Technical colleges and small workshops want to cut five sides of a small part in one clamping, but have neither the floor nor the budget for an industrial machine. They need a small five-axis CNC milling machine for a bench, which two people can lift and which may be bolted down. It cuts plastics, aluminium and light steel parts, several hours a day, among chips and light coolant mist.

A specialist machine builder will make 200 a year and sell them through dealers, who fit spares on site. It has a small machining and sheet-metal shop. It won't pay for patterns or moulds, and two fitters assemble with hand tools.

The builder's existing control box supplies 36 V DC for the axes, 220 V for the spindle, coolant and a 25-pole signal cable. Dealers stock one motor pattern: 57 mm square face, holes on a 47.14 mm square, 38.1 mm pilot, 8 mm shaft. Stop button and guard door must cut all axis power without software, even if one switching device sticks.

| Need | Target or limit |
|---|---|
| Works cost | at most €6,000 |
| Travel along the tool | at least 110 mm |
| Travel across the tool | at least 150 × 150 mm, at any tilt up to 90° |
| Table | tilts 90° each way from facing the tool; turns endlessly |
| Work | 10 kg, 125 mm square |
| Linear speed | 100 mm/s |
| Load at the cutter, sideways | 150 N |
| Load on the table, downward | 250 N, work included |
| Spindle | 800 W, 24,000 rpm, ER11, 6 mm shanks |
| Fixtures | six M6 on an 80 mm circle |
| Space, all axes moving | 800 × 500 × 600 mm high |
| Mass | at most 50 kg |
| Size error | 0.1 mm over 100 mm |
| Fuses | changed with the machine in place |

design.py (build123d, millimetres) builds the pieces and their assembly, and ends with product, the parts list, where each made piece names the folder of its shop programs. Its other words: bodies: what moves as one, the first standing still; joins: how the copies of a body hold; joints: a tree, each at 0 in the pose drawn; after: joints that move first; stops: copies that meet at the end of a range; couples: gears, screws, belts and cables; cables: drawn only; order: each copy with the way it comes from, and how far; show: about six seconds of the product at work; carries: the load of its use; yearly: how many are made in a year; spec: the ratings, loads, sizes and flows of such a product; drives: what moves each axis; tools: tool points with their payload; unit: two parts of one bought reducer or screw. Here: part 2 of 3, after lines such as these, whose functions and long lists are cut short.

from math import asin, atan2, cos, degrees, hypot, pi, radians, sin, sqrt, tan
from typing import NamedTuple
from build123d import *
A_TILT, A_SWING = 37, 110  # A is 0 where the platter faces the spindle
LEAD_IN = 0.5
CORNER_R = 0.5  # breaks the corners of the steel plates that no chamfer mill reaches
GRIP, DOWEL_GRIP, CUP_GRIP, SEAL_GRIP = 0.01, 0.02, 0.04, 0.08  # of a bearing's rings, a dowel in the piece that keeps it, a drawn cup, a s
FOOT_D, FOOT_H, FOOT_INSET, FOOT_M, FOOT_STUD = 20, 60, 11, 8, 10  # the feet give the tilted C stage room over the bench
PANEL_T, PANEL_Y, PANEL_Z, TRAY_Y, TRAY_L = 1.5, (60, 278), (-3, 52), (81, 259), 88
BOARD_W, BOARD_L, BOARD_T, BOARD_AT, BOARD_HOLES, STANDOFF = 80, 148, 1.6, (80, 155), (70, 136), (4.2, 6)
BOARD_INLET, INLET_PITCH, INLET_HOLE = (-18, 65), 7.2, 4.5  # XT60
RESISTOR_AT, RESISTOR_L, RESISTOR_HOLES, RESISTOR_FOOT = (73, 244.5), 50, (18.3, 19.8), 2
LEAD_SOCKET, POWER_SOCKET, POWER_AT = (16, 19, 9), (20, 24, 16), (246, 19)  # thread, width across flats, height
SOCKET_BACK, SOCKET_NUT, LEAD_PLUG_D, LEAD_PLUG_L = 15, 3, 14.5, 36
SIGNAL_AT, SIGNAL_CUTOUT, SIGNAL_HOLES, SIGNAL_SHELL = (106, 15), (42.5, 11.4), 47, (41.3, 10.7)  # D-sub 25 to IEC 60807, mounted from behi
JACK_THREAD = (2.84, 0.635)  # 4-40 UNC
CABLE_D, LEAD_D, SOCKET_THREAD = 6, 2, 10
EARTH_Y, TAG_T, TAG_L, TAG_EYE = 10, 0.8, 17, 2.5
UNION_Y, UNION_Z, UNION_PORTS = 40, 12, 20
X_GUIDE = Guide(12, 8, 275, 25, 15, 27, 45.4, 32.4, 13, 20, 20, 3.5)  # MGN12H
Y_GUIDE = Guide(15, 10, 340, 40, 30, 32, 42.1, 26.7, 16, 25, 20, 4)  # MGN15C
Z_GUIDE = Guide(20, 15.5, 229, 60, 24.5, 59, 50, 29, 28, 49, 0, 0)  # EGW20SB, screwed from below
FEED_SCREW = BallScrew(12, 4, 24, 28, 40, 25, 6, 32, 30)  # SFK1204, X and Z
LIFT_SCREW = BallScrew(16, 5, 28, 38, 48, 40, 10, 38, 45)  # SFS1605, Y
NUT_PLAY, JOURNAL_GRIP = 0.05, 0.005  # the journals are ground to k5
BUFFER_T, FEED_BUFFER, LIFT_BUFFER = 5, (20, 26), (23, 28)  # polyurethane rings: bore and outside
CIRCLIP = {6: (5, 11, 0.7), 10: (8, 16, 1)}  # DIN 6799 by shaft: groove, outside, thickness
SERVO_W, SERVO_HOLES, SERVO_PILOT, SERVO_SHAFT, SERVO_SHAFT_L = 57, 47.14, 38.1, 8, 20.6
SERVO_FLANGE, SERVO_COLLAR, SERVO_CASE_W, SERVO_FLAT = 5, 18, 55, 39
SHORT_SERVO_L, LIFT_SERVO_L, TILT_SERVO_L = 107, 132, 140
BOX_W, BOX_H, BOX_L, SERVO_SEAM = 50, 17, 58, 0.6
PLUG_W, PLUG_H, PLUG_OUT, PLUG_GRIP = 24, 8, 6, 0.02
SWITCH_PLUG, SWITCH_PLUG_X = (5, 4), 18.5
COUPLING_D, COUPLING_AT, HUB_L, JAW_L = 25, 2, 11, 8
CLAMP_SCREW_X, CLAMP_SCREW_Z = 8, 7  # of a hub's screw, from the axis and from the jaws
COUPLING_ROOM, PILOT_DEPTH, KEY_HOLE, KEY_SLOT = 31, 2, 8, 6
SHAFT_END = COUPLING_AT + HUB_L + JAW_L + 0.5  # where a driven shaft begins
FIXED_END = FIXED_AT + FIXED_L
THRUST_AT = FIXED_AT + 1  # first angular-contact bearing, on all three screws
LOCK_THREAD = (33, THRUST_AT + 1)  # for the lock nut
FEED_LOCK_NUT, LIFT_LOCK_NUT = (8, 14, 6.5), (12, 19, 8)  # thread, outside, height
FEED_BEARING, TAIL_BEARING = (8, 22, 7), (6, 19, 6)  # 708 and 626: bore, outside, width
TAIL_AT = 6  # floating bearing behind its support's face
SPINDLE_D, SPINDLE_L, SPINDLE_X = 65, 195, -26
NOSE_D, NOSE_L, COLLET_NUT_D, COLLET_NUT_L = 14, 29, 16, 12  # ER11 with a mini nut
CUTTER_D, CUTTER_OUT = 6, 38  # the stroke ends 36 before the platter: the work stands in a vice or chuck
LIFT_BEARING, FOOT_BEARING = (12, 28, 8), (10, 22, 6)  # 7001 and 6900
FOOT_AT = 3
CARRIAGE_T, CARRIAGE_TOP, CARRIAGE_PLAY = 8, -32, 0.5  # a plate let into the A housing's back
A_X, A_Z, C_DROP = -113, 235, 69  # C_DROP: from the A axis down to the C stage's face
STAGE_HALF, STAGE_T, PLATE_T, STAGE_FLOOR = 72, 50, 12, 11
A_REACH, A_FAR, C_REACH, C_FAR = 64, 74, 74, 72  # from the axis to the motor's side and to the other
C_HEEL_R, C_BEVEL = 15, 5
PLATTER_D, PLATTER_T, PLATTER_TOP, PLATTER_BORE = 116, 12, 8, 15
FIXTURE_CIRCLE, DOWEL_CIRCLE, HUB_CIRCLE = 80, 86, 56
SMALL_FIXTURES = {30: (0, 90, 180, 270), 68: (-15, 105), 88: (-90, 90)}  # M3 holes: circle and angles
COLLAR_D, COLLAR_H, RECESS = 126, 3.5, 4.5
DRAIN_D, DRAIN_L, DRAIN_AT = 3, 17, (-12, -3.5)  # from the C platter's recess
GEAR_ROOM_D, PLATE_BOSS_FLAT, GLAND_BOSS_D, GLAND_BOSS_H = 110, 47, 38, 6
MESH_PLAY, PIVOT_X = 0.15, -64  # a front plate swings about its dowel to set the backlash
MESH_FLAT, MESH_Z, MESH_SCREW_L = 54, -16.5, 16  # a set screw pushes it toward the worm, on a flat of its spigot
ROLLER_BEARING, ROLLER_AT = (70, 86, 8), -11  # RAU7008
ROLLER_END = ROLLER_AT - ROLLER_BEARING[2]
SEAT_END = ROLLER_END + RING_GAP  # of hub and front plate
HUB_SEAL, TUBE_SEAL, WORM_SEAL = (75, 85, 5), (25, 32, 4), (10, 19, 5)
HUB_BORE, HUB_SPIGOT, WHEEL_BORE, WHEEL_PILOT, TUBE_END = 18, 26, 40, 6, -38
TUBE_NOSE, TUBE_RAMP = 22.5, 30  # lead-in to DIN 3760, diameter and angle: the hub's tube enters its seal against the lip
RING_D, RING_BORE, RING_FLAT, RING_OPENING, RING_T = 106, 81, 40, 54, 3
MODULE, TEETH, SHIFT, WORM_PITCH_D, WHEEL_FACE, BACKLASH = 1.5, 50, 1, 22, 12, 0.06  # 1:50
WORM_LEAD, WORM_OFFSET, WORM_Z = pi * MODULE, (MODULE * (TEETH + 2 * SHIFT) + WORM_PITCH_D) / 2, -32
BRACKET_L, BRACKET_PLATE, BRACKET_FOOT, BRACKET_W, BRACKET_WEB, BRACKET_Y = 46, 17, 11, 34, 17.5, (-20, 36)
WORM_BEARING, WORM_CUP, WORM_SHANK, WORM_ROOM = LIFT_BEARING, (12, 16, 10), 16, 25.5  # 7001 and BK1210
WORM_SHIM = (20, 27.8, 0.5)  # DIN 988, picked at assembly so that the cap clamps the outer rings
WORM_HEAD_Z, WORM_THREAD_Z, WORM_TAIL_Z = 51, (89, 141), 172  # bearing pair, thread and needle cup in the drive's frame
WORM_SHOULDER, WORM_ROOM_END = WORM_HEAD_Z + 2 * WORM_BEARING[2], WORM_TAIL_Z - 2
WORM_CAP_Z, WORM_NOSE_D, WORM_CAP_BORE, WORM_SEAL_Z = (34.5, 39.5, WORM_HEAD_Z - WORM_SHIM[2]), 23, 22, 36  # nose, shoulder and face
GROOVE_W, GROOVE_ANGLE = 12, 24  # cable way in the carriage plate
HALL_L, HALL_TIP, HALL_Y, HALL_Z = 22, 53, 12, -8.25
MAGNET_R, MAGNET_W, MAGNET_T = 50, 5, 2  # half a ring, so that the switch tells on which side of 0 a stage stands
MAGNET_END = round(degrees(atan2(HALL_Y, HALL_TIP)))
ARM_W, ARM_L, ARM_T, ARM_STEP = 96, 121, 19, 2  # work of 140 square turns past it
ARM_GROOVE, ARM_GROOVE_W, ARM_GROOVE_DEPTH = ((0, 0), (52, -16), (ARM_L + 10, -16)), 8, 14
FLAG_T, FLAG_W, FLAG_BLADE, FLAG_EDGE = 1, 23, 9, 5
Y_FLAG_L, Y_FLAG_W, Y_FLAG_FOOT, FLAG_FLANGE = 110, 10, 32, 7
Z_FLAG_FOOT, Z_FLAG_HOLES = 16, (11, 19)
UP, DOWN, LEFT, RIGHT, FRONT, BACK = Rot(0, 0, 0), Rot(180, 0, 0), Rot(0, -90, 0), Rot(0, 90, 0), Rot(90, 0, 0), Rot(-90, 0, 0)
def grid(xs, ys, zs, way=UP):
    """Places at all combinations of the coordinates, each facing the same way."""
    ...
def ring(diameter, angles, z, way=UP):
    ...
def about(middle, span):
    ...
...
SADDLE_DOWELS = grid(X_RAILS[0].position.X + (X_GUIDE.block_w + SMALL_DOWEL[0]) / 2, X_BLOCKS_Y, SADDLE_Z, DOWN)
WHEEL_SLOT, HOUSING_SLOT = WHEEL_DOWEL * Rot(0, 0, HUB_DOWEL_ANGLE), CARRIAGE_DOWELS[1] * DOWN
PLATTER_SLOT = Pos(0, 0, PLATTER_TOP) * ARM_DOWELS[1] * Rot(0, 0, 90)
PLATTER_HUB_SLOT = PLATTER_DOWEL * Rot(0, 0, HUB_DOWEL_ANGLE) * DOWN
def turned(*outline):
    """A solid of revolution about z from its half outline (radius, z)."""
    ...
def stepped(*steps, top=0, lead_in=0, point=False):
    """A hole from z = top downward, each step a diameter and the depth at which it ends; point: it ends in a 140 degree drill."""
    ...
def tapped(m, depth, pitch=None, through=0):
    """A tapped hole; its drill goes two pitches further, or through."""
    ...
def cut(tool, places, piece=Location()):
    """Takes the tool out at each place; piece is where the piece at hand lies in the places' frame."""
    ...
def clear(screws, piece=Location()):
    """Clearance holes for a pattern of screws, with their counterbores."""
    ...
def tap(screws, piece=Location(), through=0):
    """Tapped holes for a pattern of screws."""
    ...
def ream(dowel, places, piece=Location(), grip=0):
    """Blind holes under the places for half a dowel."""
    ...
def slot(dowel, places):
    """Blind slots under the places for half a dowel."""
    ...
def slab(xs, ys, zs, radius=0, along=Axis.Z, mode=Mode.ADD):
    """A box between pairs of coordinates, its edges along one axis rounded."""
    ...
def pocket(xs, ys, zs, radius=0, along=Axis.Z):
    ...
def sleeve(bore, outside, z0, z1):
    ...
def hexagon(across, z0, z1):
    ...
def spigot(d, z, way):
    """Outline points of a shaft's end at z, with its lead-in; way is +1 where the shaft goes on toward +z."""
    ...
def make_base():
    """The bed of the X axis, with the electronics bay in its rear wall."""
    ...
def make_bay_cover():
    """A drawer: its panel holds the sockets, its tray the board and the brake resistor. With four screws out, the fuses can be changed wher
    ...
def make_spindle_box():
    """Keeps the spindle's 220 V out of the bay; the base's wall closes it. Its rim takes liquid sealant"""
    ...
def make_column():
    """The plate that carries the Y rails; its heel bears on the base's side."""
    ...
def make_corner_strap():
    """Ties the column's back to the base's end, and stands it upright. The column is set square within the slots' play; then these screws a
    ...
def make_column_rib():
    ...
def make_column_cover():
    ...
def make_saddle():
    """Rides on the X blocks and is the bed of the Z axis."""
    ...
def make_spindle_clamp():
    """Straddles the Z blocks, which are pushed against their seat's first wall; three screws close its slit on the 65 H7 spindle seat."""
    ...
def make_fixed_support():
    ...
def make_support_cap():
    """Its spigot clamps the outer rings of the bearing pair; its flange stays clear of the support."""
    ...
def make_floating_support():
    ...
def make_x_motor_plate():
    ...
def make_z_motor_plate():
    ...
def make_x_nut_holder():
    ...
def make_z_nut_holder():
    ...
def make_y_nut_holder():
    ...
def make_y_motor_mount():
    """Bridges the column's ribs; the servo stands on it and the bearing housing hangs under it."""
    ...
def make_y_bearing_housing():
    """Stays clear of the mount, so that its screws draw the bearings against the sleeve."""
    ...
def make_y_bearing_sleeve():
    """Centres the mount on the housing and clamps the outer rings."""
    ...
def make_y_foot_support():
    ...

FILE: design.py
def make_y_carriage_plate():
    """Rides on the Y blocks and carries the A stage; the C servo's cable lies in its slot."""
    with BuildPart() as plate:
        with BuildSketch(Plane.XY.offset(-STAGE_T)):
            with Locations((-A_FAR, CARRIAGE_TOP + CARRIAGE_PLAY)):
                Rectangle(A_FAR + A_REACH - CARRIAGE_PLAY, STAGE_HALF - CARRIAGE_TOP - CARRIAGE_PLAY, align=Align.MIN)
            with Locations(Rot(0, 0, GROOVE_ANGLE) * Pos(A_REACH, 0)):
                SlotCenterToCenter(2 * A_REACH, GROOVE_W, mode=Mode.SUBTRACT)
        extrude(amount=CARRIAGE_T)
        clear(Y_BLOCK_SCREWS, A_STAGE)
        clear(Y_HOLDER_SCREWS.at(Y_NUT), A_STAGE)
        clear(CARRIAGE_SCREWS)
        tap(A_HOUSING_SCREWS, through=CARRIAGE_T)
        tap(Y_FLAG_SCREWS.at(Y_FLAG), A_STAGE, through=CARRIAGE_T)
        cut(stepped((LARGE_DOWEL[0] - DOWEL_GRIP, CARRIAGE_T)), CARRIAGE_DOWELS)
    return plate.part


# ---------------------------------------------------------------- made pieces: rotary stages


def stage_features(reach, far, side, screws):
    """What both housings have: the gear room, the seal boss of the hollow hub, and the worm's bore with a short seat at each end.

    The room is packed with grease. Its joint face, the worm's cap and the set screw take liquid sealant, which is not drawn"""
    floor, drive, face = STAGE_FLOOR - STAGE_T, worm_drive(reach, side), BRACKET_L + reach + far
    cut(stepped((GEAR_ROOM_D, -floor - PLATE_T), lead_in=LEAD_IN), [Pos(0, 0, -PLATE_T)])
    add(sleeve(0, GLAND_BOSS_D, floor, floor + GLAND_BOSS_H))
    cut(stepped((TUBE_SEAL[1], TUBE_SEAL[2]), (TUBE_SEAL[0] + 1, STAGE_FLOOR + GLAND_BOSS_H), lead_in=LEAD_IN), [Pos(0, 0, floor + GLAND_BOSS_H)])
    cut(stepped((WORM_BEARING[1], WORM_SHOULDER), (WORM_ROOM, WORM_ROOM_END), top=-BRACKET_L, lead_in=LEAD_IN), [drive * DOWN * Rot(0, 0, 90)])
    cut(stepped((WORM_CUP[1] - CUP_GRIP, face - WORM_ROOM_END), lead_in=LEAD_IN), [drive * Pos(0, 0, face)])
    cut(stepped((4, MESH_SCREW_L + 1), top=STAGE_HALF + MESH_SCREW.position.Y), [worm_side(side) * MESH_SCREW])
    ream(SMALL_DOWEL, [PIVOT_DOWEL], grip=DOWEL_GRIP)
    tap(BRACKET_SCREWS.at(drive))
    tap(screws)


def make_a_housing():
    """The A stage's gear case."""
    with BuildPart() as housing:
        slab((-A_FAR, A_REACH), about(0, 2 * STAGE_HALF), (-STAGE_T, -PLATE_T))
        pocket((-A_FAR, A_REACH), (CARRIAGE_TOP, STAGE_HALF), (-STAGE_T, CARRIAGE_FACE))
        stage_features(A_REACH, A_FAR, -1, A_PLATE_SCREWS)
        clear(A_HOUSING_SCREWS)
        tap(CARRIAGE_SCREWS)
        ream(LARGE_DOWEL, [CARRIAGE_DOWELS[0] * DOWN])
        slot(LARGE_DOWEL, [HOUSING_SLOT])
        cut(tapped(3, 4), grid((17, -61), -STAGE_HALF, -42, FRONT))  # for the frame of a bellows
    return housing.part


def make_c_housing():
    """The C stage's gear case, with a heel that reaches to the arm."""
    with BuildPart() as housing:
        slab((-C_FAR, C_REACH), (-C_HEEL, STAGE_HALF), (-STAGE_T, -PLATE_T))
        fillet(housing.edges().filter_by(Axis.Z).group_by(Axis.Y)[0], C_HEEL_R)
        stage_features(C_REACH, C_FAR, 1, C_PLATE_SCREWS)
        cut(stepped((CLEARANCE[4], C_HEEL - STAGE_HALF)), [Pos(0, -C_HEEL, MESH_Z) * FRONT])  # lets the set screw and its key through
        tap(C_HOUSING_SCREWS.at(ARM), C_STAGE)
        tap(CLIP_SCREWS.at(*C_CLIPS), C_STAGE)
        ream(LARGE_DOWEL, [ARM * C_DOWEL * DOWN], C_STAGE)
        cut(tapped(4, 8), grid(C_REACH, (-74, -25, 0), (-20, -42), RIGHT))  # for a splash guard
    return housing.part


def plate_features(side, screws, hall, hall_depth):
    """A front plate closes its gear case and holds the crossed-roller bearing and the oil seal; its collar shields the platter's rim."""
    add(sleeve(0, GEAR_ROOM_D - 2 * MESH_PLAY, SEAT_END, -PLATE_T))
    pocket(about(0, GEAR_ROOM_D), (side * PLATE_BOSS_FLAT, side * GEAR_ROOM_D), (SEAT_END, -PLATE_T))  # clears the worm
    pocket(about(0, GEAR_ROOM_D), (-side * MESH_FLAT, -side * GEAR_ROOM_D), (SEAT_END, -PLATE_T))
    add(sleeve(0, COLLAR_D, 0, COLLAR_H))
    cut(stepped((PLATTER_D + 1, RECESS), top=COLLAR_H), [UP])
    cut(stepped((HUB_SEAL[1], HUB_SEAL[2]), (RING_BORE, -ROLLER_AT - RECESS), lead_in=LEAD_IN), [Pos(0, 0, -RECESS)])
    cut(stepped((ROLLER_BEARING[1] - GRIP, ROLLER_AT - SEAT_END), lead_in=LEAD_IN), [Pos(0, 0, SEAT_END) * DOWN])
    cut(tapped(5, hall_depth + 1.5), [hall * Pos(0, 0, hall_depth)])
    ream(SMALL_DOWEL, [PIVOT_DOWEL * DOWN])
    clear(screws)
    tap(RING_SCREWS.at(worm_side(side)))


def make_a_front_plate():
    with BuildPart() as plate:
        slab((-A_FAR, A_REACH), about(0, 2 * STAGE_HALF), (-PLATE_T, 0))
        plate_features(-1, A_PLATE_SCREWS, A_HALL, A_REACH - HALL_TIP)
        cut(stepped((COUNTERBORE[5], 0), top=A_HOUSING_SCREWS.sink), A_HOUSING_SCREWS.seats)
    return plate.part


def make_c_front_plate():
    with BuildPart() as plate:
        slab((-C_FAR, C_REACH), about(0, 2 * STAGE_HALF), (-PLATE_T, 0))
        chamfer(plate.edges().filter_by(Axis.Y).group_by(Axis.Z)[-1].sort_by(Axis.X)[-1], C_BEVEL)
        plate_features(1, C_PLATE_SCREWS, C_HALL, STAGE_HALF - HALL_TIP)
        cut(stepped((DRAIN_D, DRAIN_L)), [DRAIN])
    return plate.part


def make_clamp_ring():
    """Holds the crossed-roller bearing's outer ring; it is open toward the worm."""
    with BuildPart() as part:
        with BuildSketch():
            Circle(RING_D / 2)
            Circle(RING_BORE / 2, mode=Mode.SUBTRACT)
            Rectangle(RING_OPENING, RING_D, align=(Align.CENTER, Align.MIN), mode=Mode.SUBTRACT)
            with Locations((0, RING_FLAT)):
                Rectangle(RING_D, RING_D, align=(Align.CENTER, Align.MIN), mode=Mode.SUBTRACT)
        extrude(amount=RING_T)
        clear(RING_SCREWS, Pos(0, 0, ROLLER_END - RING_T))
    return part.part


HUB_TOP = PLATTER_TOP - PLATTER_T
TUBE_LAND = TUBE_END + (TUBE_SEAL[0] - TUBE_NOSE) / 2 / tan(radians(TUBE_RAMP))
HUB_OUTLINE = [
    (HUB_BORE / 2, TUBE_END), (TUBE_NOSE / 2, TUBE_END), (TUBE_SEAL[0] / 2, TUBE_LAND), (TUBE_SEAL[0] / 2, ROLLER_END - WHEEL_PILOT),
    *spigot(WHEEL_BORE + GRIP, ROLLER_END - WHEEL_PILOT, 1), ((WHEEL_BORE + GRIP) / 2, SEAT_END),
    *spigot(ROLLER_BEARING[0] + GRIP, SEAT_END, 1), ((ROLLER_BEARING[0] + GRIP) / 2, ROLLER_AT),
    *spigot(HUB_SEAL[0], ROLLER_AT, 1), *spigot(HUB_SEAL[0], HUB_TOP, -1),
    (HUB_SPIGOT / 2 - 0.015, HUB_TOP), *spigot(HUB_SPIGOT - 0.03, 0, -1), (HUB_BORE / 2, 0)]


def make_hub():
    """The hollow output shaft: platter in front, bearing and wheel behind."""
    with BuildPart() as hub:
        add(turned(*HUB_OUTLINE))
        tap(PLATTER_SCREWS, through=HUB_TOP - SEAT_END)
        tap(WHEEL_SCREWS, through=HUB_TOP - SEAT_END)
        cut(stepped((SMALL_DOWEL[0] - DOWEL_GRIP, HUB_TOP - SEAT_END)), [PLATTER_DOWEL])
    return hub.part


PLATTER_OUTLINE = [
    (HUB_SPIGOT / 2 + LEAD_IN, HUB_TOP), *spigot(PLATTER_D, HUB_TOP, 1), *spigot(PLATTER_D, PLATTER_TOP, -1), (PLATTER_BORE / 2, PLATTER_TOP),
    (PLATTER_BORE / 2, 0.5), (HUB_SPIGOT / 2, 0.5), (HUB_SPIGOT / 2, HUB_TOP + LEAD_IN)]


def make_platter():
    """The table of the C stage and the flange of the A stage. All holes for fixtures are blind, so that neither screws nor chips reach the seal."""
    with BuildPart() as platter:
        add(turned(*PLATTER_OUTLINE))
        clear(PLATTER_SCREWS)
        tap(ARM_SCREWS.at(Pos(0, 0, PLATTER_TOP)))
        ream(LARGE_DOWEL, ring(DOWEL_CIRCLE, DIAGONALS[:3], PLATTER_TOP))
        slot(LARGE_DOWEL, [PLATTER_SLOT])
        for circle, angles in SMALL_FIXTURES.items():
            cut(tapped(3, 5), ring(circle, angles, PLATTER_TOP))
        slot(SMALL_DOWEL, [PLATTER_HUB_SLOT])
        with BuildSketch(Plane.XY.offset(HUB_TOP)):
            SlotArc(Edge.make_circle(MAGNET_R, start_angle=MAGNET_END - 180, end_angle=MAGNET_END), MAGNET_W + 0.2)
        extrude(amount=MAGNET_T, mode=Mode.SUBTRACT)
    return platter.part


WORM_CAP_OUTLINE = [
    (WORM_SEAL[0] / 2 + 1, WORM_CAP_Z[0]), *spigot(WORM_NOSE_D, WORM_CAP_Z[0], 1), (WORM_NOSE_D / 2, WORM_CAP_Z[1]),
    *spigot(WORM_BEARING[1] - 0.05, WORM_CAP_Z[1], 1), *spigot(WORM_BEARING[1] - 0.05, WORM_CAP_Z[2], -1),
    (WORM_CAP_BORE / 2, WORM_CAP_Z[2]), (WORM_CAP_BORE / 2, WORM_SEAL_Z + WORM_SEAL[2] + 1.5), (WORM_SEAL[1] / 2, WORM_SEAL_Z + WORM_SEAL[2]),
    (WORM_SEAL[1] / 2, WORM_SEAL_Z), (WORM_SEAL[0] / 2 + 1, WORM_SEAL_Z)]


def make_worm_cap():
    """Clamps the outer rings of the worm's bearing pair through the shim, holds the seal and centres the bracket."""
    with BuildPart() as cap:
        add(turned(*WORM_CAP_OUTLINE))
    return cap.part


def make_worm_bracket():
    """Motor plate and foot, joined by a web on the inner side so that the coupling lies open."""
    foot = BRACKET_L - BRACKET_FOOT
    with BuildPart() as bracket:
        slab(about(0, SERVO_W), about(0, SERVO_W), (0, BRACKET_PLATE))
        slab(about(0, BRACKET_W), (BRACKET_WEB, SERVO_W / 2), (BRACKET_PLATE, foot))
        slab(about(0, BRACKET_W), BRACKET_Y, (foot, BRACKET_L))
        cut(stepped((SERVO_PILOT, BRACKET_PLATE), lead_in=LEAD_IN), [DOWN])
        cut(stepped((KEY_HOLE, BRACKET_PLATE)), [s * Pos(0, 0, foot) for s in BRACKET_SCREWS.seats])  # lets the foot's screws and their key through
        cut(stepped((WORM_BEARING[1], BRACKET_L - WORM_CAP_Z[1]), (WORM_NOSE_D + 1, BRACKET_FOOT), lead_in=LEAD_IN), [Pos(0, 0, BRACKET_L)])
        cut(tapped(3, 5), [Pos(0, -SERVO_W / 2, BRACKET_PLATE / 2) * FRONT])  # for a coupling guard
        tap(MOTOR_SCREWS, through=BRACKET_PLATE)
        clear(BRACKET_SCREWS)
    return bracket.part


def make_arm():
    """Hangs the C stage from the A platter; the C servo's cable lies in its back."""
    with BuildPart() as arm:
        with BuildSketch():
            Circle(ARM_W / 2)
            Rectangle(ARM_L, ARM_W, align=(Align.MIN, Align.CENTER))
        extrude(amount=ARM_T)
        pocket((C_DROP + PLATE_T, ARM_L), about(0, ARM_W), (ARM_T - ARM_STEP, ARM_T))
        with BuildSketch():
            for a, b in zip(ARM_GROOVE, ARM_GROOVE[1:]):
                SlotCenterPoint((Vector(a) + Vector(b)) / 2, b, ARM_GROOVE_W)
        extrude(amount=ARM_GROOVE_DEPTH, mode=Mode.SUBTRACT)
        pocket((ARM_L - 12, ARM_L + 10), about(ARM_GROOVE[-1][1], ARM_GROOVE_W), (0, ARM_T), 3.5)
        fillet(arm.edges().filter_by(Axis.Z).group_by(Axis.X)[-1], CORNER_R)
        cut(stepped((COUNTERBORE[6], ARM_T)), [DOWN])
        cut(stepped((CLEARANCE[4], ARM_T)), [Pos(C_DROP - MESH_Z, 0, 0) * DOWN])  # for the key of the C stage's set screw
        cut(stepped((LARGE_DOWEL[0] - DOWEL_GRIP, ARM_T)), [p * DOWN for p in ARM_DOWELS])
        cut(tapped(4, 8), grid(62, about(0, 60), ARM_T))  # for a tool setter
        ream(LARGE_DOWEL, [C_DOWEL], grip=DOWEL_GRIP)
        clear(ARM_SCREWS)
        clear(C_HOUSING_SCREWS)
    return arm.part


# ---------------------------------------------------------------- made pieces: flags and board


def make_x_flag():
    with BuildPart() as flag:
        slab((0, FLAG_W), (-FLAG_W, 0), (0, FLAG_T), 1)
        clear(X_FLAG_SCREWS)
    return flag.part


def bent_flag(width, foot, tab, screws):
    """Its foot is a tab at the end of a narrow flange."""
    with BuildPart() as flag:
        with BuildSketch(Plane.XZ) as section:
            Polygon((-foot, 0), (0, 0), (0, FLAG_BLADE), (-FLAG_T, FLAG_BLADE), (-FLAG_T, FLAG_T), (-foot, FLAG_T), align=None)
            fillet(section.vertices().sort_by_distance((0, 0))[0], 2 * FLAG_T)
            fillet(section.vertices().sort_by_distance((-FLAG_T, FLAG_T))[0], FLAG_T)
        extrude(amount=-width)
        if tab < width:
            pocket((-foot, -FLAG_FLANGE), (0, width - tab), (0, FLAG_T))
        clear(screws)
    return flag.part


def make_y_flag():
    return bent_flag(Y_FLAG_L, Y_FLAG_FOOT, Y_FLAG_W, Y_FLAG_SCREWS)


def make_z_flag():
    return bent_flag(FLAG_W, Z_FLAG_FOOT, FLAG_W, Z_FLAG_SCREWS)


def make_interface_board():
    with BuildPart() as board:
        slab(about(0, BOARD_W), about(0, BOARD_L), (0, BOARD_T))
        cut(stepped((3.2, BOARD_T)), BOARD_SCREWS.seats)
        cut(stepped((INLET_HOLE, BOARD_T)), grid(about(BOARD_INLET[0], INLET_PITCH), BOARD_INLET[1], BOARD_T))
    return board.part


# ---------------------------------------------------------------- bought pieces


def rail_section(guide, play=0):
    """A rail's cross-section with its two ball grooves, in the YZ plane."""
    half, top, groove = guide.w / 2 + play, guide.h + play, guide.h * 0.7
    side = [(half, 0), (half, groove - 1.2), (half - 1, groove - 0.4), (half - 1, groove + 0.4), (half, groove + 1.2), (half, top)]
    return Face(Wire.make_polygon([(0, y, z) for y, z in side + [(-y, z) for y, z in side[::-1]]]))


def make_rail(guide, screws):
    with BuildPart() as rail:
        extrude(rail_section(guide), guide.length, dir=(1, 0, 0))
        clear(screws)
    return rail.part


def make_block(guide, underside):
    """A guide block with its end seals; without threads it is the flanged kind."""
    body, width = guide.body_l, guide.block_w if guide.thread else 42
    with BuildPart() as block:
        slab(about(0, guide.block_l), about(0, width - 1), (underside, guide.block_h - 0.6))
        slab(about(0, body), about(0, width if guide.thread else width - 1), (underside, guide.block_h))
        if guide.thread:
            cut(stepped((3, guide.thread)), block_holes(guide, 0))
        else:
            slab(about(0, body), about(0, guide.block_w), (guide.block_h - Z_BLOCK_SCREWS.grip, guide.block_h))
            pocket(about(0, 10), (-guide.block_w, -20), (0, guide.block_h - Z_BLOCK_SCREWS.grip))
            pocket(about(0, 10), (20, guide.block_w), (0, guide.block_h - Z_BLOCK_SCREWS.grip))
            clear(Z_BLOCK_SCREWS)
        extrude(rail_section(guide, 0.03), guide.block_l, dir=(1, 0, 0), both=True, mode=Mode.SUBTRACT)
    return block.part

def make_ball_screw(screw, end_d, bearing, tail, tail_bearing, tail_at):
    """With machined ends. The ball track is drawn as rings"""
    r, journal, shoulder, stub = screw.d / 2, (bearing[0] + JOURNAL_GRIP) / 2, THRUST_AT + 2 * bearing[2], (tail_bearing[0] + JOURNAL_GRIP) / 2
    groove, (groove_d, _, clip_t) = tail + tail_at + tail_bearing[2], CIRCLIP[tail_bearing[0]]
    outline = [(0, SHAFT_END), *spigot(end_d, SHAFT_END, 1), (end_d / 2, LOCK_THREAD[0]), *((bearing[0] / 2, z) for z in LOCK_THREAD),
               (journal, LOCK_THREAD[1]), (journal, shoulder), (r, shoulder)]
    for k in range(int((tail - shoulder - 12) / screw.lead)):
        z = shoulder + 10 + k * screw.lead
        outline += [(r, z), (r - 0.7, z + 0.3 * screw.lead), (r, z + 0.6 * screw.lead)]
    outline += [(r, tail + tail_at - 2), (stub + 1.5, tail + tail_at - 2), (stub + 1.5, tail + tail_at), (stub, tail + tail_at), (stub, groove),
                (groove_d / 2, groove), (groove_d / 2, groove + clip_t + 0.05), (stub, groove + clip_t + 0.05),
                (stub, groove + 3 * clip_t), (0, groove + 3 * clip_t)]
    with BuildPart() as part:
        add(turned(*outline))
    return part.part


def make_circlip(shaft):
    groove, outside, thickness = CIRCLIP[shaft]
    with BuildPart() as clip:
        add(sleeve(groove, outside, 0, thickness))
        pocket((0, outside), about(0, 0.84 * groove), (0, thickness))
    return clip.part


def make_ball_nut(screw, screws):
    with BuildPart() as nut:
        with BuildSketch():
            Circle(screw.flange / 2)
            Rectangle(screw.flange, screw.flats, mode=Mode.INTERSECT)
        extrude(amount=screw.thick)
        add(sleeve(0, screw.body, 0, screw.length))
        cut(stepped((screw.d + 0.06, screw.length)), [DOWN])
        clear(screws)
    return nut.part


def make_lock_nut(m, outside, height):
    with BuildPart() as nut:
        add(turned((m / 2, -height), (outside / 2, -height), (outside / 2, -1), (outside / 2 - 1, 0), (m / 2, 0)))
        slab(about(0, outside), about(0, outside - 2), (-height, 0), mode=Mode.INTERSECT)
        cut(hexagon(2, -1.5, 0), [Pos(0, outside / 2 - 1, -height / 2) * BACK])  # the socket of its set screw
    return nut.part


def make_ring(bore, outside, width):
    with BuildPart() as part:
        add(sleeve(bore, outside, 0, width))
    return part.part


def make_bearing(bore, outside, width, split=0.32):
    """Inner and outer ring."""
    middle = bore + split * (outside - bore)
    return make_ring(bore, middle, width), make_ring(middle + 0.1, outside, width)


def make_seal(bore, outside, width):
    """A rotary lip seal, its lip as fitted; its open side faces -z."""
    r, R = bore / 2, (outside + SEAL_GRIP) / 2
    with BuildPart() as seal:
        add(turned((r, 0.5), (r + 1, 0.5), (r + 1.2, width - 1.2), (R - 1.2, width - 1.2), (R - 1.2, 0), (R, 0), (R, width), (r + 0.5, width), (r, width - 2)))
    return seal.part


def make_needle_cup(bore, outside, width):
    """Closed at one end."""
    with BuildPart() as cup:
        add(make_pin(outside, width))
        cut(stepped((bore + 0.04, width - 2)), [DOWN])
    return cup.part


WORM_D, WORM_ROOT, WORM_JOURNAL = WORM_PITCH_D + 2 * MODULE, WORM_PITCH_D - 2.4 * MODULE, WORM_BEARING[0] + JOURNAL_GRIP
WORM_GAP = (WORM_LEAD + BACKLASH) / 2 - 2.4 * MODULE * tan(radians(20))  # width of the groove at its root
WORM_STEP, WORM_RAMP, WORM_END = 33, 8, WORM_TAIL_Z + WORM_CUP[2] - 2.5
WORM_LOCK_THREAD = (WORM_HEAD_Z - LIFT_LOCK_NUT[2] - 1, WORM_HEAD_Z + 1)
WORM_OUTLINE = [
    (0, SHAFT_END), *spigot(SERVO_SHAFT, SHAFT_END, 1), (SERVO_SHAFT / 2, WORM_STEP), *spigot(WORM_SEAL[0], WORM_STEP, 1), (WORM_SEAL[0] / 2, WORM_LOCK_THREAD[0]),
    *((WORM_BEARING[0] / 2, z) for z in WORM_LOCK_THREAD), (WORM_JOURNAL / 2, WORM_LOCK_THREAD[1]), (WORM_JOURNAL / 2, WORM_SHOULDER),
    (WORM_SHANK / 2, WORM_SHOULDER), (WORM_SHANK / 2, WORM_THREAD_Z[0]), (WORM_D / 2, WORM_THREAD_Z[0] + WORM_RAMP), (WORM_D / 2, WORM_THREAD_Z[1] - WORM_RAMP),
    (WORM_SHANK / 2, WORM_THREAD_Z[1]), (WORM_SHANK / 2, WORM_ROOM_END - 4), (WORM_CUP[0] / 2, WORM_ROOM_END - 2), *spigot(WORM_CUP[0], WORM_END, -1), (0, WORM_END)]


def make_worm():
    """Single start, right-handed; the groove's middle crosses +x where the thread begins. A bearing pair holds its head, and its tail floats in a needle cup."""
    start, depth = WORM_THREAD_Z[0] - WORM_LEAD, (WORM_D - WORM_ROOT) / 2 + 0.3
    flank = depth * tan(radians(20))
    section = Face(Wire.make_polygon([(WORM_ROOT / 2 + r, 0, start + z) for r, z in
                                      ((0, -WORM_GAP / 2), (depth, -WORM_GAP / 2 - flank), (depth, WORM_GAP / 2 + flank), (0, WORM_GAP / 2))]))
    groove = Solid.sweep(section, Wire([Edge.make_helix(WORM_LEAD, WORM_LEAD, WORM_PITCH_D / 2, center=(0, 0, start))]), is_frenet=True)
    with BuildPart() as worm:
        add(turned(*WORM_OUTLINE).rotate(Axis.Z, 90))
        for turn in range(int((WORM_THREAD_Z[1] - start) / WORM_LEAD) + 2):
            cut(groove, [Pos(0, 0, turn * WORM_LEAD)])
    return worm.part


def worm_phase(reach, side, table_angle):
    """The turn of a worm about its axis that lays its groove over the wheel's nearest tooth."""
    tooth = (table_angle - side * 90 + 180 / TEETH) % (360 / TEETH) - 180 / TEETH
    along = reach + BRACKET_L + side * radians(tooth) * MODULE * TEETH / 2
    return 90 - 360 * (along - WORM_THREAD_Z[0]) / WORM_LEAD


def wheel_flank(z, rho, side):
    """Radius and angle, in a tooth gap at z beside the wheel's middle, of the point that touches the worm's flank rho from the worm's axis."""
    rise, pitch_r, height = tan(radians(20)), MODULE * TEETH / 2, sqrt(rho ** 2 - z ** 2)
    along = side * ((WORM_LEAD + BACKLASH) / 4 - (rho - WORM_PITCH_D / 2) * rise) + MODULE / 2 * asin(z / rho)
    slope = -side * rise * height / rho - MODULE / 2 * z / rho ** 2
    touch = (WORM_OFFSET - pitch_r - height) / slope
    return hypot(WORM_OFFSET - height, touch), degrees(atan2(touch, WORM_OFFSET - height) - (touch - along) / pitch_r)


def wheel_section(z):
    """The teeth at z beside the wheel's middle, the first on +x; their tips rise by 1 from the throat to the faces."""
    tip, flanks, edges = MODULE * (TEETH / 2 + 1 + SHIFT) + (2 * z / WHEEL_FACE) ** 2, {}, []
    for side in (-1, 1):
        points = [p for p in (wheel_flank(z, WORM_D / 2 + 0.3 - k / 100, side) for k in range(300)) if p[0] <= tip]
        flanks[side] = points[0], points[len(points) // 2], points[-1]
    at = lambda k, side: [Vector(r, 0, WORM_Z + z).rotate(Axis.Z, (k + 0.5) * 360 / TEETH + angle) for r, angle in flanks[side]]
    for k in range(TEETH):
        down, up, following = at(k, -1)[::-1], at(k, 1), at(k + 1, -1)[-1]
        edges += [Edge.make_three_point_arc(*down), Edge.make_line(down[-1], up[0]), Edge.make_three_point_arc(*up), Edge.make_line(up[-1], following)]
    return Wire(edges)


def make_worm_wheel():
    """Throated, so that each tooth touches the worm along a line: 220 MPa at the rated torque. Its boss clamps the bearing's inner ring."""
    back, front = about(WORM_Z, WHEEL_FACE)
    with BuildPart() as wheel:
        add(Solid.make_loft([wheel_section(k * WHEEL_FACE / 4) for k in range(-2, 3)]))
        add(turned((0, front), (HUB_SEAL[0] / 2 - 0.5, front), *spigot(HUB_SEAL[0] - 1, ROLLER_END, -1), (0, ROLLER_END)))
        cut(stepped((WHEEL_BORE, ROLLER_END - back), lead_in=LEAD_IN), [Pos(0, 0, ROLLER_END)])
        clear(WHEEL_SCREWS)
        slot(SMALL_DOWEL, [WHEEL_SLOT])
    return wheel.part


def servo_section(width, z):
    """The case's square with its corners cut away for the screws."""
    with BuildSketch(Plane.XY.offset(z)) as section:
        Rectangle(width, width)
        with GridLocations(SERVO_FLAT + 20, SERVO_FLAT + 20, 2, 2):
            RectangleRounded(20, 20, 4, mode=Mode.SUBTRACT)
        chamfer([v for v in section.vertices() if max(abs(v.X), abs(v.Y)) > width / 2 - 0.1], 1.5)
    return section.sketch


def make_servo_flange():
    with BuildPart() as flange:
        slab(about(0, SERVO_W), about(0, SERVO_W), (-SERVO_FLANGE, 0), 4)
        extrude(servo_section(SERVO_W - 1, -SERVO_FLANGE), SERVO_FLANGE - SERVO_COLLAR)
        add(sleeve(0, SERVO_PILOT - 0.05, 0, 1.6))
        cut(stepped((SERVO_SHAFT + 0.1, SERVO_COLLAR), top=1.6), [UP])
        cut(stepped((5, SERVO_FLANGE)), MOTOR_SCREWS.seats)
    return flange.part


def servo_socket(length):
    """The socket in the front of a servo's terminal box; a small one for a switch lies on each side of it."""
    return Pos(0, SERVO_CASE_W / 2 + BOX_H - 7, BOX_L - length)


def make_servo_case(length):
    """Stator, encoder and driver in one case, with a finned rear cap and a terminal box."""
    half, cap, seam = SERVO_CASE_W / 2, 8 - length, BOX_L - length
    socket = lambda w, h: Solid.make_box(w, h, 8, Plane((-w / 2, -h / 2, -8)))
    with BuildPart() as case:
        extrude(servo_section(SERVO_CASE_W, -SERVO_COLLAR), seam + SERVO_COLLAR)
        extrude(servo_section(SERVO_CASE_W - SERVO_SEAM, seam), -SERVO_SEAM)
        extrude(servo_section(SERVO_CASE_W, seam - SERVO_SEAM), cap - seam + SERVO_SEAM)
        slab(about(0, 36), (-half, half), (cap, 3 - length))
        for k in range(-4, 5):
            slab(about(4.25 * k, 2), (-half, half), (3 - length, -length))
        for side in (-1, 1):
            for k in range(-3, 4):
                slab((side * 19, side * half), about(3.8 * k, 1.8), (cap, cap - 2.5))
        with Locations(grid(about(0, 46), about(0, 32.5), cap)):
            Cylinder(2.2, 3)
        slab(about(0, BOX_W - 10), (half, half + 5), (-length, BOX_L - 4 - length))
        slab(about(0, BOX_W), (half + 4, half + BOX_H), (-length, BOX_L - length), 3.5, Axis.X)
        for side in (-1, 1):
            pocket(about(side * half, 1), about(0, 31), (cap, cap + 1))
        cut(stepped((SERVO_SHAFT + 0.1, 30)), [Pos(0, 0, -SERVO_COLLAR)])
        cut(socket(PLUG_W, PLUG_H), [servo_socket(length)])
        cut(socket(*SWITCH_PLUG), placed([servo_socket(length)], grid(about(0, 2 * SWITCH_PLUG_X), 0, 0)))
    return case.part


def make_servo_shaft():
    with BuildPart() as shaft:
        add(turned((0, -SERVO_COLLAR - 29.9), (SERVO_SHAFT / 2, -SERVO_COLLAR - 29.9), *spigot(SERVO_SHAFT, SERVO_SHAFT_L, -1), (0, SERVO_SHAFT_L)))
    return shaft.part


def make_plug(width, height):
    with BuildPart() as plug:
        slab(about(0, width + PLUG_GRIP), about(0, height + PLUG_GRIP), (-8, PLUG_OUT))
        pocket((width / 2 - height / 4, width), (height / 4, height), (-8, 0))  # key
    return plug.part


def sector(r0, r1, middle, width):
    at = lambda r, a: Vector(r, 0).rotate(Axis.Z, middle + a)
    w = width / 2
    return Face(Wire([Edge.make_line(at(r0, -w), at(r1, -w)), Edge.make_three_point_arc(at(r1, -w), at(r1, 0), at(r1, w)),
                      Edge.make_line(at(r1, w), at(r0, w)), Edge.make_three_point_arc(at(r0, w), at(r0, 0), at(r0, -w))]))


def make_coupling_hub(bore):
    """A slit clamp hub with two jaws."""
    with BuildPart() as hub:
        add(sleeve(bore, COUPLING_D, -HUB_L, 0))
        extrude([sector(6.5, COUPLING_D / 2, a, 50) for a in (0, 180)], JAW_L - 0.5, dir=(0, 0, 1))
        pocket((0, COUPLING_D), about(0, 1), (-HUB_L, -2))
        cut(stepped((5.5, COUPLING_D / 2 - 4)), [Pos(CLAMP_SCREW_X, COUPLING_D / 2, -CLAMP_SCREW_Z) * BACK])
    return hub.part


def make_spider():
    with BuildPart() as spider:
        add(sleeve(9, 13, 0, JAW_L))
        extrude([sector(6, COUPLING_D / 2, a, 40) for a in DIAGONALS], JAW_L, dir=(0, 0, 1))
    return spider.part


SPINDLE_PORTS = grid(0, 12, -SPINDLE_L, DOWN) + grid(about(0, 30), -12, -SPINDLE_L, DOWN)  # plug and two hose nipples


def make_spindle():
    r = SPINDLE_D / 2
    with BuildPart() as spindle:
        add(turned((0, -SPINDLE_L), (r - 1, -SPINDLE_L), (r, 1 - SPINDLE_L), (r, -7), (r - 1, -6.5), (r - 1, -5.5), (r, -5), (r, -1.5), (r - 1.5, 0),
                   (NOSE_D / 2 + 0.05, 0), (NOSE_D / 2 + 0.05, -40), (0, -40)))
        cut(stepped((5, 1)), ring(52, DIAGONALS, 0))
        for place, d, length in zip(SPINDLE_PORTS, (18, 8, 8), (14, 8, 8)):
            add(sleeve(d / 2, d, 0, length).moved(place))
    return spindle.part


def make_spindle_shaft():
    """Ends in the ER11 seat: 11 at the mouth, 16 degrees included, thread M13 x 0.75."""
    mouth = NOSE_L - 4
    with BuildPart() as shaft:
        add(turned((0, -39.9), (NOSE_D / 2, -39.9), (NOSE_D / 2, mouth - 9), (6.5, mouth - 9),
                   (6.5, mouth), (5.5, mouth), (5.5 - 14 * tan(radians(8)), mouth - 14),
                   (3.5, mouth - 22), (0, mouth - 22)))
        for side in (-1, 1):
            pocket((side * 6, side * NOSE_D), about(0, NOSE_D), (6, 12))
    return shaft.part


def make_collet():
    """As its nut draws it into the taper: the jaws stand a little closer than the shank."""
    mouth, bore = NOSE_L - 4, CUTTER_D / 2 - 0.02
    with BuildPart() as collet:
        add(turned((bore, mouth - 14), (5.5 - 14 * tan(radians(8)), mouth - 14), (5.5, mouth), (5.5, mouth + 2), (4.5, NOSE_L), (bore, NOSE_L)))
        pocket(about(0, 12), about(0, 0.4), (mouth - 11, NOSE_L))
        pocket(about(0, 0.4), about(0, 12), (mouth - 11, NOSE_L))
    return collet.part


def make_collet_nut():
    mouth, r = NOSE_L - 4, COLLET_NUT_D / 2
    with BuildPart() as nut:
        add(turned((6.5, NOSE_L - COLLET_NUT_L), (r, NOSE_L - COLLET_NUT_L), (r, NOSE_L - 1),
                   (r - 1, NOSE_L), (4.5, NOSE_L), (5.5, mouth + 2), (6.5, mouth + 2)))
    return nut.part


def make_cutter():
    tip = NOSE_L + CUTTER_OUT
    with BuildPart() as cutter:
        add(turned((0, NOSE_L - 20), (CUTTER_D / 2, NOSE_L - 20), (CUTTER_D / 2, tip), (0, tip)))
        for side in (-1, 1):
            pocket((0, side * CUTTER_D), (side * 1.2, side * CUTTER_D), (tip - 15, tip))  # the flutes are drawn straight and without their relief
    return cutter.part


def make_foot():
    with BuildPart() as foot:
        add(turned((0, -FOOT_STUD), (FOOT_M / 2, -FOOT_STUD), (FOOT_M / 2, 0), (FOOT_D / 2, 0), (FOOT_D / 2, FOOT_H - 1), (FOOT_D / 2 - 1, FOOT_H), (0, FOOT_H)))
        cut(stepped((FOOT_M, FOOT_STUD)), [Pos(0, 0, FOOT_H)])
    return foot.part


def make_slot_switch():
    with BuildPart() as switch:
        slab(about(0, 24), about(0, 6), (0, 3))
        slab(about(0, 12), about(0, 6), (3, 10))
        pocket(about(0, 5), about(0, 6), (3, 10))
        clear(SWITCH_SCREWS)
    return switch.part


def make_gland(m, across, height):
    """As tightened on its cable."""
    with BuildPart() as gland:
        add(hexagon(across, 0, 3.5))
        add(turned((0, -8), (m / 2, -8), (m / 2, 5.5), (across / 2 + 0.8, 5.5), (across / 2 + 0.8, height - 5), (m / 2, height), (0, height)))
        cut(stepped((CABLE_D + 0.1, 8), top=height), [UP])
    return gland.part


def make_spindle_socket():
    """An M12 power inlet, IEC 61076-2-111, that screws into M16 x 1.5."""
    with BuildPart() as socket:
        add(hexagon(18, 0, 3.5))
        add(turned((0, -SOCKET_THREAD), (8, -SOCKET_THREAD), (8, 0), (6, 0), (6, 14), (4.8, 14), (4.8, 4), (0, 4)))
        slab((3.8, 5.2), about(0, 1.5), (4, 13))
    return socket.part


def make_panel_socket(m, across, height):
    """A keyed round socket that comes through the panel from behind."""
    with BuildPart() as socket:
        add(hexagon(across, -PANEL_T - SOCKET_NUT, -PANEL_T))
        add(turned((0, -SOCKET_BACK), (m / 2 - 1, -SOCKET_BACK), (m / 2 - 1, -PANEL_T), (m / 2, -PANEL_T),
                   (m / 2, height), (m / 2 - 2, height), (m / 2 - 2, 0), (0, 0)))
        cut(stepped((1.5, 3)), [Pos(m / 4, 0, 0)])  # key
    return socket.part


def make_nut(m, across, height):
    with BuildPart() as nut:
        add(hexagon(across, 0, height))
        cut(stepped((m, height)), [DOWN])
    return nut.part


def make_lead_plug():
    """M12, moulded onto a servo's cable; it passes the hollow hub and the platter."""
    r, mouth = LEAD_PLUG_D / 2, LEAD_SOCKET[2]
    with BuildPart() as plug:
        add(turned((0, 0), (6, 0), (6, mouth + 1), (r, mouth + 1), (r, mouth + 12),
                   (r - 1, mouth + 12), (r - 1, LEAD_PLUG_L - 8), (4, LEAD_PLUG_L), (0, LEAD_PLUG_L)))
    return plug.part


def make_resistor():
    """In a finned aluminium case with two feet."""
    (along, across), foot = RESISTOR_HOLES, RESISTOR_FOOT
    with BuildPart() as resistor:
        slab(about(0, along + 9), about(0, 13), (0, 14.5), 2, Axis.X)
        slab(about(0, along + 9), about(0, across + 7), (0, foot))
        slab(about(0, RESISTOR_L), about(0, 3), about(7.5, 1))
        cut(stepped((3.3, 0), top=foot), RESISTOR_STUDS)
    return resistor.part


def make_magnet():
    with BuildPart() as magnet:
        extrude(sector(*about(MAGNET_R, MAGNET_W), MAGNET_END - 90, 180), MAGNET_T, dir=(0, 0, 1))
    return magnet.part


def make_earth_tag():
    """Its teeth bite through the anodising."""
    with BuildPart() as tag:
        add(sleeve(0, 9, 0, TAG_T))
        slab((0, TAG_L), about(0, 4), (0, TAG_T))
        slab((TAG_L - 8, TAG_L), about(0, 4), (0, TAG_EYE + 2), 1, Axis.X)
        clear(EARTH_SCREWS)
    return tag.part


def make_hall_switch():
    with BuildPart() as switch:
        add(make_pin(5, HALL_L))
        for side in (-1, 1):
            pocket((side * 2, side * 5), about(0, 5), (HALL_L - 2.5, HALL_L))  # spanner flats
    return switch.part


def make_signal_socket():
    """Its flange lies behind the panel and has two 4-40 threads."""
    (length, width), flange = SIGNAL_SHELL, -PANEL_T - 1
    with BuildPart() as socket:
        slab(about(0, 12.5), about(0, 53), (flange, -PANEL_T), 1)
        slab(about(0, 7.9), about(0, 38.4), (flange, flange + 7), 2)
        slab(about(0, width), about(0, length), (flange - 11, flange), 2)
        for post in JACK_POSTS:
            add(sleeve(0, 4.8, flange - 4, flange).moved(post))
        cut(stepped((JACK_THREAD[0], 4 - flange)), JACK_POSTS)
    return socket.part


def make_jack_post():
    """Takes a thumb screw of the plug."""
    with BuildPart() as post:
        add(hexagon(4.75, 0, 4.5))
        add(sleeve(0, JACK_THREAD[0], -6, 0))
        cut(stepped((JACK_THREAD[0], 3.5)), [Pos(0, 0, 4.5)])
    return post.part


def make_union():
    with BuildPart() as union:
        slab(about(0, 14), about(0, UNION_PORTS + 14), (0, UNION_SCREWS.grip), 3)
        for y in about(0, UNION_PORTS):
            cut(stepped((6.2, 9)), [Pos(0, y, UNION_SCREWS.grip)])
            cut(stepped((6.2, 7)), [Pos(-7, y, 6) * LEFT])
        clear(UNION_SCREWS)
    return union.part


def make_clip():
    _, y, z = CLIP_EYE
    with BuildPart() as clip:
        slab(about(0, 9), (-4.5, y), (0, CLIP_SCREWS.grip))
        slab(about(0, 9), about(y, CLIP_BORE + 2.4), (0, z + CLIP_BORE / 2 + 1.2), 1.2, Axis.X)
        cut(stepped((CLIP_BORE, 9)), [Pos(4.5, y, z) * RIGHT])
        clear(CLIP_SCREWS)
    return clip.part


def make_pin(d, length, edge=0.4):
    with BuildPart() as pin:
        add(turned((0, 0), (d / 2 - edge, 0), (d / 2, edge), (d / 2, length - edge), (d / 2 - edge, length), (0, length)))
    return pin.part


def make_set_screw(m, length):
    with BuildPart() as screw:
        add(turned((0, -length), (0.38 * m, -length), (m / 2, 0.12 * m - length), (m / 2, 0), (0, 0)))
        cut(hexagon(m / 2, -0.6 * m, 0), [UP])
    return screw.part


def make_screw(screws):
    m, length = screws.m, screws.length
    if screws.standard == "ISO4762":
        (d, key), high = CAP_HEAD[m], m
        head = [(d / 2, 0), (d / 2, 0.9 * m), (0.45 * d, m)]
    else:
        d, high, key = BUTTON_HEAD[m]
        head = [(d / 2, 0), (d / 2, 0.15 * high), (0.38 * d, 0.65 * high), (0.62 * key, high)]
    with BuildPart() as screw:
        add(turned((0, -length), (0.38 * m, -length), (m / 2, 0.12 * m - length), (m / 2, 0), *head, (0, high)))
        with BuildSketch(Plane.XY.offset(high)):
            RegularPolygon(key / 2, 6, major_radius=False)
        extrude(amount=-0.55 * high, mode=Mode.SUBTRACT)
    return screw.part


# ---------------------------------------------------------------- assembly

FASTENERS = {
    "X rail screw": X_RAIL_SCREWS.at(*X_RAILS), "Y rail screw": Y_RAIL_SCREWS.at(*Y_RAILS), "Z rail screw": Z_RAIL_SCREWS.at(Z_RAIL),
    "X block screw": X_BLOCK_SCREWS, "Y block screw": Y_BLOCK_SCREWS, "Z block screw": Z_BLOCK_SCREWS.at(*Z_BLOCKS),
    "Feed nut screw": FEED_NUT_SCREWS.at(X_NUT, Z_NUT), "Lift nut screw": LIFT_NUT_SCREWS.at(Y_NUT),
    "X holder screw": X_HOLDER_SCREWS.at(X_NUT), "Y holder screw": Y_HOLDER_SCREWS.at(Y_NUT), "Z holder screw": Z_HOLDER_SCREWS.at(Z_NUT),
    "Fixed support screw": FIXED_SCREWS.at(*FEED_DRIVES), "Floating support screw": FLOATING_SCREWS.at(*FEED_TAILS), "Cap screw": CAP_SCREWS.at(*FEED_DRIVES),
    "Motor plate screw": X_PLATE_SCREWS._replace(seats=X_PLATE_SCREWS.at(X_DRIVE).seats + Z_PLATE_SCREWS.at(Z_DRIVE).seats),
    "Motor screw": MOTOR_SCREWS.at(*DRIVES), "Pinch screw": PINCH_SCREWS.at(CLAMP),
    "Base strap screw": BASE_STRAP_SCREWS, "Column strap screw": COLUMN_STRAP_SCREWS, "Heel screw": HEEL_SCREWS, "Rib screw": RIB_SCREWS.at(*RIBS),
    "Column cover screw": COLUMN_COVER_SCREWS.at(COLUMN_COVER), "Bay cover screw": BAY_COVER_SCREWS,
    "Y foot screw": Y_FOOT_SCREWS.at(Y_FOOT), "Mount screw": MOUNT_SCREWS.at(Y_DRIVE), "Y housing screw": Y_HOUSING_SCREWS.at(Y_DRIVE),
    "Carriage screw": CARRIAGE_SCREWS.at(A_STAGE), "A housing screw": A_HOUSING_SCREWS.at(A_STAGE), "Bracket screw": BRACKET_SCREWS.at(*WORM_DRIVES),
    "Front plate screw": A_PLATE_SCREWS._replace(seats=A_PLATE_SCREWS.at(A_STAGE).seats + C_PLATE_SCREWS.at(C_STAGE).seats),
    "Ring screw": RING_SCREWS.at(*RINGS), "Wheel screw": WHEEL_SCREWS.at(*TABLES), "Platter screw": PLATTER_SCREWS.at(*TABLES),
    "Arm screw": ARM_SCREWS.at(ARM), "C housing screw": C_HOUSING_SCREWS.at(ARM),
    "Board screw": BOARD_SCREWS.at(BOARD), "Switch screw": SWITCH_SCREWS.at(X_SWITCH, Z_SWITCH, *Y_SWITCHES),
    "Flag screw": flag_screws(X_FLAG_SCREWS.at(X_FLAG).seats + Z_FLAG_SCREWS.at(Z_FLAG).seats + Y_FLAG_SCREWS.at(Y_FLAG).seats),
    "Box screw": BOX_SCREWS.at(MAINS), "Union screw": UNION_SCREWS.at(UNION), "Clip screw": CLIP_SCREWS.at(*CLIPS),
    "Earth screw": EARTH_SCREWS.at(EARTH),
}
SMALL_DOWELS = [*placed(TABLES, (PLATTER_DOWEL, WHEEL_DOWEL)), Z_NUT * Z_HOLDER_DOWEL, *placed(STAGES, [PIVOT_DOWEL]), *SADDLE_DOWELS]
LARGE_DOWELS = [*placed([ARM], (*ARM_DOWELS, C_DOWEL)), *BASE_DOWELS, *COLUMN_DOWELS, *placed([A_STAGE], CARRIAGE_DOWELS)]
SERVO_LENGTHS = (SHORT_SERVO_L, SHORT_SERVO_L, LIFT_SERVO_L, TILT_SERVO_L, SHORT_SERVO_L)
PLUGS = [drive * servo_socket(length) for drive, length in zip(DRIVES, SERVO_LENGTHS)]
# Each switch plugs into the nearest servo: X and Z home, Y home and Y low, A and C home
SWITCH_SOCKETS = (("Z", 1), ("Z", -1), ("Y", -1), ("Y", 1), ("A", 1), ("C", 1))
SWITCH_PLUGS = [PLUGS["XZYAC".index(axis)] * Pos(side * SWITCH_PLUG_X, 0, 0) for axis, side in SWITCH_SOCKETS]


def each(piece, frames, *zs, way=UP):
    """Copies of a piece in each frame, at each height along its z."""
    return [f * Pos(0, 0, z) * way * piece for f in frames for z in zs or (0,)]


def screwed(name):
    return each(make_screw(FASTENERS[name]), FASTENERS[name].seats)


if __name__ == "__main__":
    flange, servo_shaft, feed_nut = make_servo_flange(), make_servo_shaft(), make_ball_nut(FEED_SCREW, FEED_NUT_SCREWS)
    feed_inner, feed_outer = make_bearing(*FEED_BEARING)
    tail_inner, tail_outer = make_bearing(*TAIL_BEARING)
    lift_inner, lift_outer = make_bearing(*LIFT_BEARING)
    foot_inner, foot_outer = make_bearing(*FOOT_BEARING)
    worm_inner, worm_outer = make_bearing(*WORM_BEARING)
    roller_inner, roller_outer = make_bearing(*ROLLER_BEARING, split=0.5)
    worm, hub_8, small_dowel = make_worm(), make_coupling_hub(8), make_pin(*SMALL_DOWEL)
    feed_buffer, lift_buffer = make_ring(*FEED_BUFFER, BUFFER_T), make_ring(*LIFT_BUFFER, BUFFER_T)
    lead_socket = make_panel_socket(*LEAD_SOCKET)
    jaws, driven = COUPLING_AT + HUB_L, Rot(180, 0, 0) * Rot(0, 0, 90)
    assembly = Compound(children=[
        BASE * make_base(),  # Base-1
        DRAWER * make_bay_cover(),  # Bay cover-1

        MAINS * make_spindle_box(),  # Spindle box-1
        BOARD * make_interface_board(),  # Interface board-1
        COLUMN * make_column(),  # Column-1
        BASE * make_corner_strap(),  # Corner strap-1
        *each(make_column_rib(), RIBS),  # Column rib
        COLUMN_COVER * make_column_cover(),  # Column cover-1
        SADDLE * make_saddle(),  # Saddle-1
        CLAMP * make_spindle_clamp(),  # Spindle clamp-1
        *each(make_fixed_support(), FEED_DRIVES),  # Fixed support
        *each(make_support_cap(), FEED_DRIVES),  # Support cap
        *each(make_floating_support(), FEED_TAILS),  # Floating support
        X_DRIVE * make_x_motor_plate(),  # X motor plate-1
        Z_DRIVE * make_z_motor_plate(),  # Z motor plate-1
        X_NUT * make_x_nut_holder(),  # X nut holder-1
        Z_NUT * make_z_nut_holder(),  # Z nut holder-1
        Y_NUT * make_y_nut_holder(),  # Y nut holder-1
        Y_DRIVE * make_y_motor_mount(),  # Y motor mount-1
        Y_DRIVE * make_y_bearing_housing(),  # Y bearing housing-1
        Y_DRIVE * make_y_bearing_sleeve(),  # Y bearing sleeve-1
        Y_FOOT * make_y_foot_support(),  # Y foot support-1
        A_STAGE * make_y_carriage_plate(),  # Y carriage plate-1
        A_STAGE * make_a_housing(),  # A housing-1
        C_STAGE * make_c_housing(),  # C housing-1
        A_STAGE * make_a_front_plate(),  # A front plate-1
        C_STAGE * make_c_front_plate(),  # C front plate-1
        *each(make_clamp_ring(), RINGS, ROLLER_END - RING_T),  # Clamp ring
        *each(make_hub(), TABLES),  # Hub
        *each(make_platter(), TABLES),  # Platter
        *each(make_worm_cap(), WORM_DRIVES),  # Worm cap
        *each(make_worm_bracket(), WORM_DRIVES),  # Worm bracket
        ARM * make_arm(),  # Arm-1
        X_FLAG * make_x_flag(),  # X flag-1
        Z_FLAG * make_z_flag(),  # Z flag-1
        Y_FLAG * make_y_flag(),  # Y flag-1
        # worm sets, guides and ball screws
        *each(make_worm_wheel(), TABLES),  # Worm wheel
        A_DRIVE * Rot(0, 0, worm_phase(A_REACH, -1, A_TILT)) * worm,  # Worm-1
        C_DRIVE * Rot(0, 0, worm_phase(C_REACH, 1, 0)) * worm,  # Worm-2
        *each(make_rail(X_GUIDE, X_RAIL_SCREWS), X_RAILS),  # X rail
        *each(make_rail(Y_GUIDE, Y_RAIL_SCREWS), Y_RAILS),  # Y rail
        Z_RAIL * make_rail(Z_GUIDE, Z_RAIL_SCREWS),  # Z rail-1
        *each(make_block(X_GUIDE, 3), X_BLOCKS),  # X block
        *each(make_block(Y_GUIDE, 4), Y_BLOCKS),  # Y block
        *each(make_block(Z_GUIDE, 6), Z_BLOCKS),  # Z block
        X_DRIVE * make_ball_screw(FEED_SCREW, 6, FEED_BEARING, X_TAIL, TAIL_BEARING, TAIL_AT),  # X ball screw-1
        Z_DRIVE * make_ball_screw(FEED_SCREW, 6, FEED_BEARING, Z_TAIL, TAIL_BEARING, TAIL_AT),  # Z ball screw-1
        Y_DRIVE * make_ball_screw(LIFT_SCREW, 10, LIFT_BEARING, Y_TAIL, FOOT_BEARING, FOOT_AT),  # Y ball screw-1
        X_NUT * feed_nut,  # X ball nut-1
        Z_NUT * feed_nut,  # Z ball nut-1
        Y_NUT * make_ball_nut(LIFT_SCREW, LIFT_NUT_SCREWS),  # Y ball nut-1
        *each(make_lock_nut(*FEED_LOCK_NUT), FEED_DRIVES, THRUST_AT),  # Feed lock nut
        *each(make_lock_nut(*LIFT_LOCK_NUT), [Y_DRIVE], THRUST_AT),  # Lift lock nut
        *each(make_lock_nut(*LIFT_LOCK_NUT), WORM_DRIVES, WORM_HEAD_Z),  # Worm lock nut
        *each(make_circlip(6), FEED_TAILS, TAIL_AT + TAIL_BEARING[2]),  # Feed circlip
        *each(make_circlip(10), [Y_FOOT], FOOT_AT + FOOT_BEARING[2]),  # Lift circlip
        *each(feed_buffer, FEED_DRIVES, FIXED_END),  # Feed buffer
        *each(feed_buffer, FEED_TAILS, -BUFFER_T),  # Feed buffer
        *each(lift_buffer, [Y_DRIVE], Y_HOUSING_END, Y_TAIL - BUFFER_T),  # Lift buffer
        # bearings and seals
        *each(feed_inner, FEED_DRIVES, THRUST_AT, THRUST_AT + FEED_BEARING[2]),  # Feed bearing inner
        *each(feed_outer, FEED_DRIVES, THRUST_AT, THRUST_AT + FEED_BEARING[2]),  # Feed bearing outer
        *each(tail_inner, FEED_TAILS, TAIL_AT),  # Tail bearing inner
        *each(tail_outer, FEED_TAILS, TAIL_AT),  # Tail bearing outer
        *each(lift_inner, [Y_DRIVE], THRUST_AT, THRUST_AT + LIFT_BEARING[2]),  # Lift bearing inner
        *each(lift_outer, [Y_DRIVE], THRUST_AT, THRUST_AT + LIFT_BEARING[2]),  # Lift bearing outer
        *each(foot_inner, [Y_FOOT], FOOT_AT),  # Foot bearing inner
        *each(foot_outer, [Y_FOOT], FOOT_AT),  # Foot bearing outer
        *each(worm_inner, WORM_DRIVES, WORM_HEAD_Z, WORM_HEAD_Z + WORM_BEARING[2]),  # Worm bearing inner
        *each(worm_outer, WORM_DRIVES, WORM_HEAD_Z, WORM_HEAD_Z + WORM_BEARING[2]),  # Worm bearing outer
        *each(make_needle_cup(*WORM_CUP), WORM_DRIVES, WORM_TAIL_Z),  # Needle cup
        *each(make_ring(*WORM_SHIM), WORM_DRIVES, WORM_CAP_Z[2]),  # Worm shim
        *each(roller_inner, STAGES, ROLLER_END),  # Roller bearing inner
        *each(roller_outer, STAGES, ROLLER_END),  # Roller bearing outer
        *each(make_seal(*HUB_SEAL), STAGES, -RECESS - HUB_SEAL[2]),  # Hub seal
        *each(make_seal(*TUBE_SEAL), STAGES, STAGE_FLOOR + GLAND_BOSS_H - STAGE_T, way=DOWN),  # Tube seal
        *each(make_seal(*WORM_SEAL), WORM_DRIVES, WORM_SEAL_Z + WORM_SEAL[2], way=DOWN),  # Worm seal
        # servos and couplings
        *each(make_servo_case(SHORT_SERVO_L), (X_DRIVE, Z_DRIVE, C_DRIVE)),  # Servo case
        *each(flange, (X_DRIVE, C_DRIVE)),  # Servo flange
